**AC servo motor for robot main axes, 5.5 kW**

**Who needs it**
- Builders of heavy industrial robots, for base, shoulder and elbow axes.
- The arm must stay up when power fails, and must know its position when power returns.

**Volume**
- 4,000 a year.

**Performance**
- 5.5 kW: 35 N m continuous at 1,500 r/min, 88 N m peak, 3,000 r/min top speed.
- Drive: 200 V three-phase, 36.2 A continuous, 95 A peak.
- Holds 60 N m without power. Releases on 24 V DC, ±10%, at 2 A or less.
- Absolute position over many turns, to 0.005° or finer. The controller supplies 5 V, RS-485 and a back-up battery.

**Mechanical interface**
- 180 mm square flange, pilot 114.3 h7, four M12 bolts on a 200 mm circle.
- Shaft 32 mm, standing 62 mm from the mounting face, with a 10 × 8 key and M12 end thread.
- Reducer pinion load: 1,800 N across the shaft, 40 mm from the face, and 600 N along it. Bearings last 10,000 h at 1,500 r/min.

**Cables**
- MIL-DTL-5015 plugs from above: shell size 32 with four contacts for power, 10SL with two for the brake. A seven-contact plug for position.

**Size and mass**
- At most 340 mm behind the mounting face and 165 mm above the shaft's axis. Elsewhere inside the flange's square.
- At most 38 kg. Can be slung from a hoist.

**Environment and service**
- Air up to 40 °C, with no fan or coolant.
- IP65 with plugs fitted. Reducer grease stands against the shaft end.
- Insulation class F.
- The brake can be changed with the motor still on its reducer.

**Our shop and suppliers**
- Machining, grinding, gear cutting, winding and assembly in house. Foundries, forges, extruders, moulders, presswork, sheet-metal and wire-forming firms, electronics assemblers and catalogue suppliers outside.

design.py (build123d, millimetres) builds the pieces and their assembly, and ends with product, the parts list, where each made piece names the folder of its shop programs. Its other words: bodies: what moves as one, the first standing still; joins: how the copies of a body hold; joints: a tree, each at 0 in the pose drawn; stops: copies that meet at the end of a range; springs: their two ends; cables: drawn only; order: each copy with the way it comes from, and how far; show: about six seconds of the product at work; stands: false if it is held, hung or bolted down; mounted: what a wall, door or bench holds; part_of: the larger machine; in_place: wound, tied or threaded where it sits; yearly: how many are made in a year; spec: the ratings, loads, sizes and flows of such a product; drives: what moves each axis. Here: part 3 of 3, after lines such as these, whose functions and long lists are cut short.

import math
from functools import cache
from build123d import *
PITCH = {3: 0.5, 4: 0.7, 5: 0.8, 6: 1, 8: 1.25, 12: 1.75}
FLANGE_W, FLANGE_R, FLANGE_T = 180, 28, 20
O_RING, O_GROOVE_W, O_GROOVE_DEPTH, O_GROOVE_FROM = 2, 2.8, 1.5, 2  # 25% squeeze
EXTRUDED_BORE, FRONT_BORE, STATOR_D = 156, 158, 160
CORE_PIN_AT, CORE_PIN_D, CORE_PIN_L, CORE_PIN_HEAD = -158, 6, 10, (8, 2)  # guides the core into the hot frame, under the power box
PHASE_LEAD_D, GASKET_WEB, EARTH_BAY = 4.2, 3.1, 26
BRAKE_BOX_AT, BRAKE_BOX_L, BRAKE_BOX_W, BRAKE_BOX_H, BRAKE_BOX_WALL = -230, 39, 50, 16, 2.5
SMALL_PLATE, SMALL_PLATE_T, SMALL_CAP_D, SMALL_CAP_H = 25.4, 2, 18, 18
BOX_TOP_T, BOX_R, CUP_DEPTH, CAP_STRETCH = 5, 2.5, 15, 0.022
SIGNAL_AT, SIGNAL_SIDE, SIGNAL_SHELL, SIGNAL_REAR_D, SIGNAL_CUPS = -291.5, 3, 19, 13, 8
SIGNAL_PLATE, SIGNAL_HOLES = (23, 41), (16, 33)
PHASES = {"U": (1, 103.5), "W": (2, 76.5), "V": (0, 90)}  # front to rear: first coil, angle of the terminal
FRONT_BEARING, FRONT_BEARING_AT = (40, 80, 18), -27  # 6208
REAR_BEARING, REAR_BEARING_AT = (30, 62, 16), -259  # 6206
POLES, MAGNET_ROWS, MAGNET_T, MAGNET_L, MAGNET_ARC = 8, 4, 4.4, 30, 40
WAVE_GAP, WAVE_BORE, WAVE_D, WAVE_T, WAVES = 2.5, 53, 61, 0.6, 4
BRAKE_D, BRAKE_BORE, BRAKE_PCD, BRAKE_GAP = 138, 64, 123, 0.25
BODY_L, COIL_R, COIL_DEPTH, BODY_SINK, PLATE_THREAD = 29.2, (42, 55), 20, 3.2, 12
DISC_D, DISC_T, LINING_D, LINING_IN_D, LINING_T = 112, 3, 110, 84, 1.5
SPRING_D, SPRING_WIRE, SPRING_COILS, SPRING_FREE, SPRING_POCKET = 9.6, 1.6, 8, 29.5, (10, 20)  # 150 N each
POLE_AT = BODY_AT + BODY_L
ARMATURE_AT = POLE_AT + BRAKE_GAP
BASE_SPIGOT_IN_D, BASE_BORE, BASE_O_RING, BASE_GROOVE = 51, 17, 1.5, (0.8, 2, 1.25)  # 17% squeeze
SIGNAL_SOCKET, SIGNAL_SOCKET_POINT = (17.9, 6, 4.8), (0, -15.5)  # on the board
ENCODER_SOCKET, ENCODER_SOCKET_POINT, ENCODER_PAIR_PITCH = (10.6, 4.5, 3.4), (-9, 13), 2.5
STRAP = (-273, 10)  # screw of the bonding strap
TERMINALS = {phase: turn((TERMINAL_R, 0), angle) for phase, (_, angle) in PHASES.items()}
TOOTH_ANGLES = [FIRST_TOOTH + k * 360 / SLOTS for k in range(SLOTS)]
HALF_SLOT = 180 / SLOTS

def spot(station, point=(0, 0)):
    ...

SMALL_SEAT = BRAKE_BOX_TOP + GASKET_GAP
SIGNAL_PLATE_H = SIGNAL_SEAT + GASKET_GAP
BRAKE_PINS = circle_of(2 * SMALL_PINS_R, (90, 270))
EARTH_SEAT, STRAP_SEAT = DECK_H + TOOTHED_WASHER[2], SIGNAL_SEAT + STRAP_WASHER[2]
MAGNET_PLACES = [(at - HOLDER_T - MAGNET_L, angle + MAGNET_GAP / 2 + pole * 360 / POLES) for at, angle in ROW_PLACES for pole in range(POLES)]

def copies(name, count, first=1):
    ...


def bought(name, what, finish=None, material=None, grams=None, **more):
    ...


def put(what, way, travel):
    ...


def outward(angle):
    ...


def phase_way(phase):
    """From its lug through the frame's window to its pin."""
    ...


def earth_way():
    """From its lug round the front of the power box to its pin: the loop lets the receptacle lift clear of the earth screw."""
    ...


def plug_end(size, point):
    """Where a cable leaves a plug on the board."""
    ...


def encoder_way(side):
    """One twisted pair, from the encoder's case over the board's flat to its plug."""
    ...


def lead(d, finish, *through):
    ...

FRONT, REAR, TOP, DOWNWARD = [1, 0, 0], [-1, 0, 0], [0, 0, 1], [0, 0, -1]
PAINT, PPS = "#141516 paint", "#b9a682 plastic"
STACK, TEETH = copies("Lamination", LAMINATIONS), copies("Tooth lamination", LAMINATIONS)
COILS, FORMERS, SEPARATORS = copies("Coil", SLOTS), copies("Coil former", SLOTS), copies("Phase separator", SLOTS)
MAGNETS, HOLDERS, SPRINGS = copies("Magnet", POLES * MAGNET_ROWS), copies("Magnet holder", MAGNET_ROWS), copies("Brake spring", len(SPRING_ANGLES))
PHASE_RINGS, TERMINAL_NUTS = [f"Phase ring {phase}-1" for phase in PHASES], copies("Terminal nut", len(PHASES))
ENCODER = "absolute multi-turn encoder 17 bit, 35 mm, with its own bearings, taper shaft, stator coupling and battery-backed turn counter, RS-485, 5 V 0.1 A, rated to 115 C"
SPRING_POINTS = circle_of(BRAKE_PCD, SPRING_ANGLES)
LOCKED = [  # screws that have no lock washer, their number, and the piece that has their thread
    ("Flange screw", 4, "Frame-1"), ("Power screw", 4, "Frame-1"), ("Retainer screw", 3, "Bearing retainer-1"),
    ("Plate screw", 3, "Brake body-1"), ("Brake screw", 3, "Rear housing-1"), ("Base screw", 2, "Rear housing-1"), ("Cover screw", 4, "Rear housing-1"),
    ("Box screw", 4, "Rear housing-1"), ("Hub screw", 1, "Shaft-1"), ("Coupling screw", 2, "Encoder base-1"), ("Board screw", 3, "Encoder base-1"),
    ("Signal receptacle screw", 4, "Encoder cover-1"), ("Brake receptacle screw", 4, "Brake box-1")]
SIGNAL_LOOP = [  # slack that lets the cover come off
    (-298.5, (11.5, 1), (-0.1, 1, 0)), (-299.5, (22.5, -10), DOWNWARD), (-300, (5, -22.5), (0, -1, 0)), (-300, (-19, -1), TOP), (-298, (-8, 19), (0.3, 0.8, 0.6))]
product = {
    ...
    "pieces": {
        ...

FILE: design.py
        **bought("Circlip", "circlip DIN 471 40 x 1.75", "blackened steel", "spring steel", 6, flexible=True),
        **bought("Wave spring", f"wave spring washer {WAVE_BORE} x {WAVE_D} x {WAVE_T}, free height 4.2, 200 N", "blackened steel", "spring steel", 3, flexible=True),
        **bought("Lip seal", "radial shaft seal 35 x 52 x 7 FKM", "#4a2c20 rubber", "rubber FKM", 14),
        **bought("Front O-ring", f"ORING {FRONT_BORE - 2 * O_GROOVE_DEPTH:g}x{O_RING}", "black rubber", "rubber NBR"),
        **bought("Rear O-ring", f"ORING {STATOR_D - 2 * O_GROOVE_DEPTH:g}x{O_RING}", "black rubber", "rubber NBR"),
        **bought("Encoder O-ring", f"ORING {REAR_BEARING[1] - 2 * BASE_GROOVE[2]:g}x{BASE_O_RING}", "black rubber", "rubber NBR"),
        **bought("Output key", "parallel key DIN 6885 AB 10 x 8 x 42", "steel", "steel C45", 26),
        **bought("Sleeve key", "parallel key DIN 6885 A 14 x 9 x 80", "steel", "steel C45", 76),
        **bought("Hub key", "parallel key DIN 6885 A 10 x 8 x 18", "steel", "steel C45", 10),
        **bought("Rubber band", "rubber band that keeps the key for shipping", "#e08a28 rubber", "rubber NR", 1),
        **bought("Brake coil", "brake coil 24 V DC 36 W, enamelled copper wire, potted", "copper", "copper", 440),
        **bought("Brake lining", f"friction lining ring {LINING_IN_D} x {LINING_D} x {LINING_T}, ground within 0.02", "#6b4a32 plastic", "bakelite", 12),
        **bought("Encoder case", ENCODER, "aluminium", "aluminium 6061-T6", 45),
        **bought("Encoder shaft", ENCODER, "stainless steel", "stainless steel 303", 12),
        **bought("Encoder socket", "board socket, 6 pins at 1.25 mm, side entry, keyed, rated to 125 C", PPS, "PPS-GF40", 0.2),
        **bought("Encoder plug", "crimp plug, 6 pins at 1.25 mm, keyed, with friction latch, rated to 125 C", "white plastic", "PBT-GF30", 0.1),
        **bought("Signal socket", "board socket, 7 pins at 2 mm, side entry, keyed, rated to 125 C", PPS, "PPS-GF40", 0.5),
        **bought("Signal plug", "crimp plug, 7 pins at 2 mm, keyed, with friction latch, rated to 125 C", "white plastic", "PBT-GF30", 0.4),
        **bought("Power receptacle", "power connector receptacle MS3102A32-17P, 4 pins, 200 V 80 A", "#23262a paint", "aluminium A380", 130),
        **bought("Brake receptacle", "connector receptacle MS3102 10SL-4P with 2 snap-in crimp pins, 24 V 13 A", "#23262a paint", "aluminium A380", 12),
        **bought("Signal receptacle", "encoder connector receptacle with earth tag, 7 pins, 5 V 3 A", "#23262a paint", "aluminium A380", 14),
        **bought("Power receptacle gasket", "receptacle flange gasket, shell size 32", "black rubber", "rubber NBR", 1.6),
        **bought("Brake receptacle gasket", "receptacle flange gasket, shell size 10SL", "black rubber", "rubber NBR", 0.5),
        **bought("Signal receptacle gasket", "flange gasket of the encoder receptacle", "black rubber", "rubber NBR", 0.9),
        **bought("Power cap", "dust cap, shell size 32", "#0c0d10 plastic", "TPE", 10),
        **bought("Brake cap", "dust cap, shell size 10SL", "#0c0d10 plastic", "TPE", 1.6),
        **bought("Signal cap", "dust cap of the encoder receptacle", "#0c0d10 plastic", "TPE", 3),
        **bought("Lead bush", "rubber cable grommet for a 10 mm hole", "black rubber", "rubber NBR", 0.8),
        **bought("Lead sleeve", "silicone insulating sleeve, 4.5 bore", "white rubber", "silicone", 0.3),
        **bought("Retainer screw seal", "bonded sealing washer M4, 4.5 x 7 x 1", "zinc steel", "mild steel S235", 0.15),
        **bought("Power screw seal", "bonded sealing washer M4, 4.5 x 7 x 1", "zinc steel", "mild steel S235", 0.15),
        **bought("Signal receptacle screw seal", "bonded sealing washer 3.1 x 6.4 x 1.3", "zinc steel", "mild steel S235", 0.18),
        **bought("Brake receptacle screw seal", "bonded sealing washer 3.1 x 6.4 x 1.3", "zinc steel", "mild steel S235", 0.18),
        **bought("Gasket stop", "ISO7089 M4", "zinc steel"),
        **bought("Earth washer", "toothed lock washer DIN 6798 A M4", "zinc steel", "spring steel", 0.14),
        **bought("Strap washer", "toothed lock washer DIN 6798 A M3", "zinc steel", "spring steel", 0.06),
        **bought("Earth lug", "ring terminal M4, 6 mm2, for the earth wire", "tin", "copper", 1.3),
        **bought("Phase lug", "ring terminal M4, 6 mm2, with insulated barrel", "tin", "copper", 1.3),
        **bought("Terminal washer", "toothed lock washer DIN 6798 A M4", "zinc steel", "spring steel", 0.14),
        **bought("Terminal nut", "CLINCH M4", "zinc steel"),
        **bought("Strap lug", "ring terminal M3, 0.75 mm2", "tin", "copper", 0.4),
        **bought("Eyebolt", "eyebolt JIS B 1168 M8", "zinc steel", "mild steel S235", 31, threads=[{"male": True, "d": 8, "pitch": PITCH[8], "from": [0, 0, 0], "to": [0, 0, -13]}]),
        **bought("Spring washer", "spring lock washer DIN 7980 M8", "blackened steel", "spring steel", 1.2),
        **bought("Core pin", f"headed locating pin {CORE_PIN_D} m6 x {CORE_PIN_L}, hardened", "steel", "bearing steel 100Cr6", 3),
        **bought("Flange screw", "ISO4762 M8x25"),
        **bought("Tie bolt", "ISO4762 M8x60", "dark grey steel"),
        **bought("Terminal screw", "ISO7045 M4x5", "zinc steel"),
        **bought("Retainer screw", "ISO4762 M4x30"),
        **bought("Brake screw", "ISO4762 M6x35"),
        **bought("Plate screw", "ISO10642 M5x30"),
        **bought("Base screw", "ISO4762 M4x12"),
        **bought("Cover screw", "ISO4762 M4x25"),
        **bought("Hub screw", "ISO7380 M4x10"),
        **bought("Coupling screw", "ISO7045 M3x6"),
        **bought("Board screw", "ISO7045 M3x8"),
        **bought("Signal receptacle screw", "ISO7045 M3x8", "zinc steel"),
        **bought("Brake receptacle screw", "ISO7045 M3x8", "zinc steel"),
        **bought("Strap screw", "ISO7045 M3x6", "zinc steel"),
        **bought("Earth screw", "ISO7045 M4x8", "zinc steel"),
        **bought("Power screw", "ISO7045 M4x45", "zinc steel"),
        **bought("Box screw", "ISO7045 M4x25", "zinc steel"),
    },
    "bodies": {
        "housing": ["Frame-1"],
        # the lined disc turns with the hub, but also floats along its teeth by half the brake's gap
        "rotor": ["Shaft-1", "Output key-1", "Rubber band-1", "Sleeve key-1", "Hub key-1", "Rotor sleeve-1", *copies("Balance ring", 2), *HOLDERS, *MAGNETS, "Retaining band-1",
                  "Front bearing inner-1", "Circlip-1", "Rear bearing inner-1", "Brake hub-1", "Brake disc-1", *copies("Brake lining", 2),
                  "Encoder shaft-1", "Hub screw-1"],
        "armature": ["Armature-1"],
    },
    "joins": [
        # the laminations are bonded by their varnish
        *[[a, b, "glue"] for sheets in (STACK, TEETH) for a, b in zip(sheets, sheets[1:])],
        *[[sheet, "Frame-1", "press"] for sheet in STACK], ["Front bearing sleeve-1", "Flange-1", "press"], ["Rear bearing sleeve-1", "Rear housing-1", "press"],
        ["Core pin-1", "Frame-1", "press"],
        [TEETH[0], STACK[0], "glue"], *[[former, STACK[-1], "glue"] for former in FORMERS],
        *[[part, former, "glue"] for parts in (COILS, SEPARATORS) for part, former in zip(parts, FORMERS)],
        *[["Ring insulator-1", former, "glue"] for former in FORMERS],
        *[[bus, insulator, "glue"] for k, bus in enumerate(["Star ring-1", *PHASE_RINGS]) for insulator in copies("Ring insulator", 4)[k:k + 2]],
        *[[nut, bus, "press"] for nut, bus in zip(TERMINAL_NUTS, PHASE_RINGS)],
        *[[f"Phase ring {phase}-1", coil, "solder"] for phase, (first, _) in PHASES.items() for coil in COILS[first::3]],
        *[["Star ring-1", coil, "solder"] for coil in COILS],
        # the sleeve is warmed to go on, and the keys are driven into P9 keyways that are drawn at their nominal width
        *[[part, "Shaft-1", "press"] for part in ("Rotor sleeve-1", "Brake hub-1", "Front bearing inner-1", "Rear bearing inner-1", "Sleeve key-1", "Hub key-1")],
        ["Circlip-1", "Shaft-1", "snap"], ["Rubber band-1", "Shaft-1", "tie"], ["Rubber band-1", "Output key-1", "tie"],
        *[[part, "Rotor sleeve-1", "press"] for part in copies("Balance ring", 2)],
        *[[part, "Rotor sleeve-1", "glue"] for part in MAGNETS + HOLDERS],
        *[["Retaining band-1", part, "glue"] for part in MAGNETS + copies("Balance ring", 2)],
        ["Lip seal-1", "Flange-1", "press"], ["Lead bush-1", "Rear housing-1", "press"], ["Lead sleeve-1", "Brake body-1", "press"],
        ["Brake coil-1", "Brake body-1", "glue"],
        *[[part, "Brake disc-1", "glue"] for part in copies("Brake lining", 2)],
        *[[f"{name} socket-1", "Encoder board-1", "solder"] for name in ("Signal", "Encoder")],
        # a plug is held by its contacts and its friction latch
        *[[f"{name} plug-1", f"{name} socket-1", "press"] for name in ("Signal", "Encoder")],
        *[[f"{name} cap-1", f"{name} receptacle-1", "press"] for name in ("Power", "Brake", "Signal")],
        ["Rating label-1", "Frame-1", "glue"],
        # thread lock of medium strength, which a hand's key undoes
        *[[screw, part, "glue"] for name, count, part in LOCKED for screw in copies(name, count)],
    ],
    "joints": [
        {"name": "shaft", "type": "hinge", "on": "housing", "moves": "rotor", "at": spot(FRONT_BEARING_AT), "axis": FRONT},
        {"name": "brake", "type": "slide", "on": "housing", "moves": "armature", "at": spot(ARMATURE_AT), "axis": REAR, "range": [0, BRAKE_GAP]},
    ],
    "stops": [{"joint": "brake", "at": 0, "between": ["Armature-1", "Brake lining-1"]}, {"joint": "brake", "at": BRAKE_GAP, "between": ["Armature-1", "Brake body-1"]}],
    "springs": [{"copy": name, "from": ["housing", spot(POLE_AT - SPRING_POCKET[1], p)], "to": ["armature", spot(ARMATURE_AT, p)]} for name, p in zip(SPRINGS, SPRING_POINTS)],
    "drives": [{"joint": "shaft", "by": ["Coil-1", "Magnet-1"], "rated": 35, "peak": 88, "speed": 18000, "brake": True}],
    # Rails, all from the robot's controller, which also holds the drive, the stop circuit and the brake's suppressor:
    #   200 V three-phase, 36.2 A (95 A peak): power receptacle > three 6 mm2 leads > lugs and terminal screws > phase rings > four coils each > star ring;
    #     earth: fourth pin > 6 mm2 lead > lug, toothed washer and screw of its own on the frame > bare joint faces, screws and gasket stops > all other metal
    #   24 V DC, 1.5 A: brake receptacle > two 0.75 mm2 leads > brake coil
    #   5 V DC, 0.2 A, and 3.6 V from the back-up battery: signal receptacle > shielded cable with the RS-485 pair > plug > encoder board > plug > pairs for supply, data and battery > encoder;
    #     a strap from the receptacle's flange bonds the shield to the encoder base
    # The brake's leads are cut 20 longer than drawn, so that their crimped pins snap into the lifted receptacle
    "cables": [
        *[lead(PHASE_LEAD_D, colour, *phase_way(phase)) for phase, colour in (("U", "red rubber"), ("V", "white rubber"), ("W", "blue rubber"))],
        lead(PHASE_LEAD_D, "green rubber", *earth_way()),
        *[lead(1.8, colour, (spot(BRAKE_BOX_AT, (y / 2, COIL_R[1] - 0.2)), TOP), (spot(BRAKE_BOX_AT, (y / 2, BRAKE_D / 2)), TOP), (spot(BRAKE_BOX_AT, (y, SMALL_SEAT - CUP_DEPTH)), TOP))
          for (_, y), colour in zip(BRAKE_PINS, ("red rubber", "black rubber"))],
        lead(3, "grey rubber", (plug_end(SIGNAL_SOCKET, SIGNAL_SOCKET_POINT), TOP), *[(spot(at, point), way) for at, point, way in SIGNAL_LOOP],
             (spot(SIGNAL_AT, (SIGNAL_SIDE, SIGNAL_PLATE_H - SIGNAL_CUPS)), TOP)),
        *[lead(1.2, colour, *encoder_way(side * ENCODER_PAIR_PITCH)) for side, colour in ((-1, "red rubber"), (0, "blue rubber"), (1, "orange rubber"))],
        lead(1.2, "black rubber", (spot(STRAP[0], (STRAP[1] - 8, STRAP_SEAT + 1.2)), (0, -1, 0)),
             (spot(SIGNAL_AT + SIGNAL_PLATE[0] / 2, (2 - SIGNAL_HOLES[1] / 2, SIGNAL_PLATE_H + SMALL_PLATE_T / 2)), (-1, -1, 0))),
    ],
    "order": [
        {"group": "yoke", "steps": [{"put": STACK[:1]}, *[put(sheet, REAR, 2) for sheet in STACK[1:]]]},

        *[{"group": f"wound {former}", "steps": [{"put": [former]}, {"put": [coil], "in_place": "wound"}]} for former, coil in zip(FORMERS, COILS)],
        *[{"group": f"ring {phase}", "steps": [{"put": [bus]}, put(nut, FRONT, 5)]} for phase, bus, nut in zip(PHASES, PHASE_RINGS, TERMINAL_NUTS)],
        {"group": "stator", "steps": [
            {"put": TEETH[:1]},
            *[put(sheet, REAR, 2) for sheet in TEETH[1:]],
            *[put(f"@wound {former}", outward(angle), 25) for former, angle in zip(FORMERS, TOOTH_ANGLES)],
            *[put(separator, outward(angle + HALF_SLOT), 25) for separator, angle in zip(SEPARATORS, TOOTH_ANGLES)],
            put("@yoke", FRONT, 140),
            *[put(part, REAR, 15) for pair in zip(copies("Ring insulator", 4), ["Star ring-1", *(f"@ring {phase}" for phase in PHASES)]) for part in pair]]},
        {"group": "flange", "steps": [{"put": ["Flange-1"]}, put("Front bearing sleeve-1", REAR, 25)]},
        {"group": "rotor and flange", "steps": [
            {"put": ["Shaft-1"]}, put(["Sleeve key-1"], TOP, 15), put("Rotor sleeve-1", REAR, 245),
            put("Balance ring-1", FRONT, 115),
            *[step for row, holder in enumerate(HOLDERS) for step in (
                put(holder, REAR, 240),
                *[put(MAGNETS[k], outward(MAGNET_PLACES[k][1] + MAGNET_ARC / 2), 10) for k in range(row * POLES, (row + 1) * POLES)])],
            put("Balance ring-2", REAR, 115), {"put": ["Retaining band-1"], "in_place": "wound"},
            put("Hub key-1", TOP, 15), put("Brake hub-1", REAR, 90), put(["Rear bearing inner-1", "Rear bearing outer-1"], REAR, 40),
            put("Bearing retainer-1", FRONT, 100), put(["Front bearing inner-1", "Front bearing outer-1"], FRONT, 95), put("Circlip-1", FRONT, 75),
            put("@flange", FRONT, 95), put(copies("Retainer screw seal", 3), FRONT, 10), put(copies("Retainer screw", 3), FRONT, 40),
            put("Lip seal-1", FRONT, 70), put("Front O-ring-1", REAR, 260)]},
        {"group": "brake disc", "steps": [{"put": ["Brake disc-1"]}, put("Brake lining-1", REAR, 5), put("Brake lining-2", FRONT, 5)]},
        {"group": "brake", "steps": [
            {"put": ["Brake body-1"]}, put("Brake coil-1", FRONT, 25), put("Lead sleeve-1", TOP, 20),
            put(SPRINGS, FRONT, 25), put("Armature-1", FRONT, 10), put(copies("Brake spacer", 3), FRONT, 15),
            put("@brake disc", FRONT, 15), put("Fixed plate-1", FRONT, 10), put(copies("Plate screw", 3), FRONT, 35)]},
        {"group": "rear end", "steps": [
            {"put": ["Rear housing-1"]}, put("Rear bearing sleeve-1", FRONT, 65), put("@brake", FRONT, 55), put(copies("Brake screw", 3), FRONT, 60), put("Rear O-ring-1", FRONT, 15)]},
        {"group": "encoder base", "steps": [{"put": ["Encoder base-1"]}, put("Encoder O-ring-1", FRONT, 8)]},
        {"group": "board", "steps": [{"put": ["Encoder board-1"]}, put(["Signal socket-1", "Encoder socket-1"], REAR, 8)]},
        {"put": ["Frame-1"]},
        put("Core pin-1", TOP, 15), put("@stator", REAR, 185),
        put("Power box gasket-1", TOP, 10), put(copies("Gasket stop", 4), TOP, 5), put("Power box-1", TOP, 10), put("Power receptacle gasket-1", TOP, 5),
        # the four lugs come on the receptacle's leads, through the box's top; the phases are screwed on from the frame's open end
        put("Earth washer-1", TOP, 40), {"put": ["Earth lug-1"], "path": [[0, 0, 8], [-8, 6, 0], [0, 0, 32]]}, put("Earth screw-1", TOP, 45),
        *[{"put": [lug], "path": [[0, 0, 28], [6, -y / 2, 0], [0, 0, 32]]} for lug, (y, _) in zip(copies("Phase lug", 3), TERMINALS.values())],
        put("Power receptacle-1", TOP, 20), put(copies("Power screw seal", 4), TOP, 25), put(copies("Power screw", 4), TOP, 50),
        put(copies("Terminal washer", 3), REAR, 25), put(copies("Terminal screw", 3), REAR, 30),
        put("@rotor and flange", FRONT, 265), put(copies("Flange screw", 4), FRONT, 40),
        # the brake is held open on its own leads: the bearing centres the shaft, the hub's pilot centres the disc, and the shaft is turned until the teeth go in
        put("@rear end", REAR, 90), put(copies("Spring washer", 4), REAR, 15), put(copies("Tie bolt", 4), REAR, 65),
        put("Wave spring-1", REAR, 25), put("@encoder base", REAR, 25), put(copies("Base screw", 2), REAR, 20),
        # the encoder sits at any angle on its taper; the angle to the magnets is then measured, and stored on the board
        put(["Encoder case-1", "Encoder shaft-1"], REAR, 30), put("Hub screw-1", REAR, 25), put(copies("Coupling screw", 2), REAR, 30),
        put("@board", REAR, 10), put(copies("Board screw", 3), REAR, 12), put(["Signal plug-1", "Encoder plug-1"], TOP, 8),
        put("Encoder gasket-1", REAR, 15), put("Encoder cover-1", REAR, 20), put(copies("Cover screw", 4), REAR, 50),
        put("Signal receptacle gasket-1", TOP, 5), put("Signal receptacle-1", TOP, 12),
        put(copies("Signal receptacle screw seal", 4), TOP, 12), put(copies("Signal receptacle screw", 4), TOP, 20),
        put("Strap washer-1", TOP, 10), put("Strap lug-1", TOP, 10), put("Strap screw-1", TOP, 10),
        put("Lead bush-1", TOP, 20), put("Brake box gasket-1", TOP, 5), put("Brake box-1", TOP, 5), put(copies("Box screw", 4), TOP, 30),
        put("Brake receptacle gasket-1", TOP, 5), put("Brake receptacle-1", TOP, 20),
        put(copies("Brake receptacle screw seal", 4), TOP, 20), put(copies("Brake receptacle screw", 4), TOP, 20),
        put(["Power cap-1", "Brake cap-1", "Signal cap-1"], TOP, 30), put(copies("Eyebolt", 2), TOP, 20), put("Rating label-1", TOP, 5),
        put("Output key-1", TOP, 10), {"put": ["Rubber band-1"], "in_place": "tied"},
    ],
    "show": [{"move": {"brake": BRAKE_GAP}, "seconds": 0.4}, {"move": {"shaft": 1080}, "seconds": 2.4}, {"move": {"shaft": 810}, "seconds": 1},
             {"move": {"shaft": 0}, "seconds": 2}, {"move": {"brake": 0}, "seconds": 0.4}],
    "stands": False, "mounted": ["Flange-1"], "part_of": "industrial robot",
    "spec": {
        "grams": 34000,
        "size": [367, FLANGE_W, 240], "volts": 200, "watts": 5500, "ip": 65,
        "mates": [["Flange-1", "PCD 200"], ["Shaft-1", "M12"]],
        "loads": [{"joint": "shaft", "newton_metres": 88}, {"on": "Shaft-1", "newtons": 1800, "way": DOWNWARD, "at": spot(40)}],
    },
}
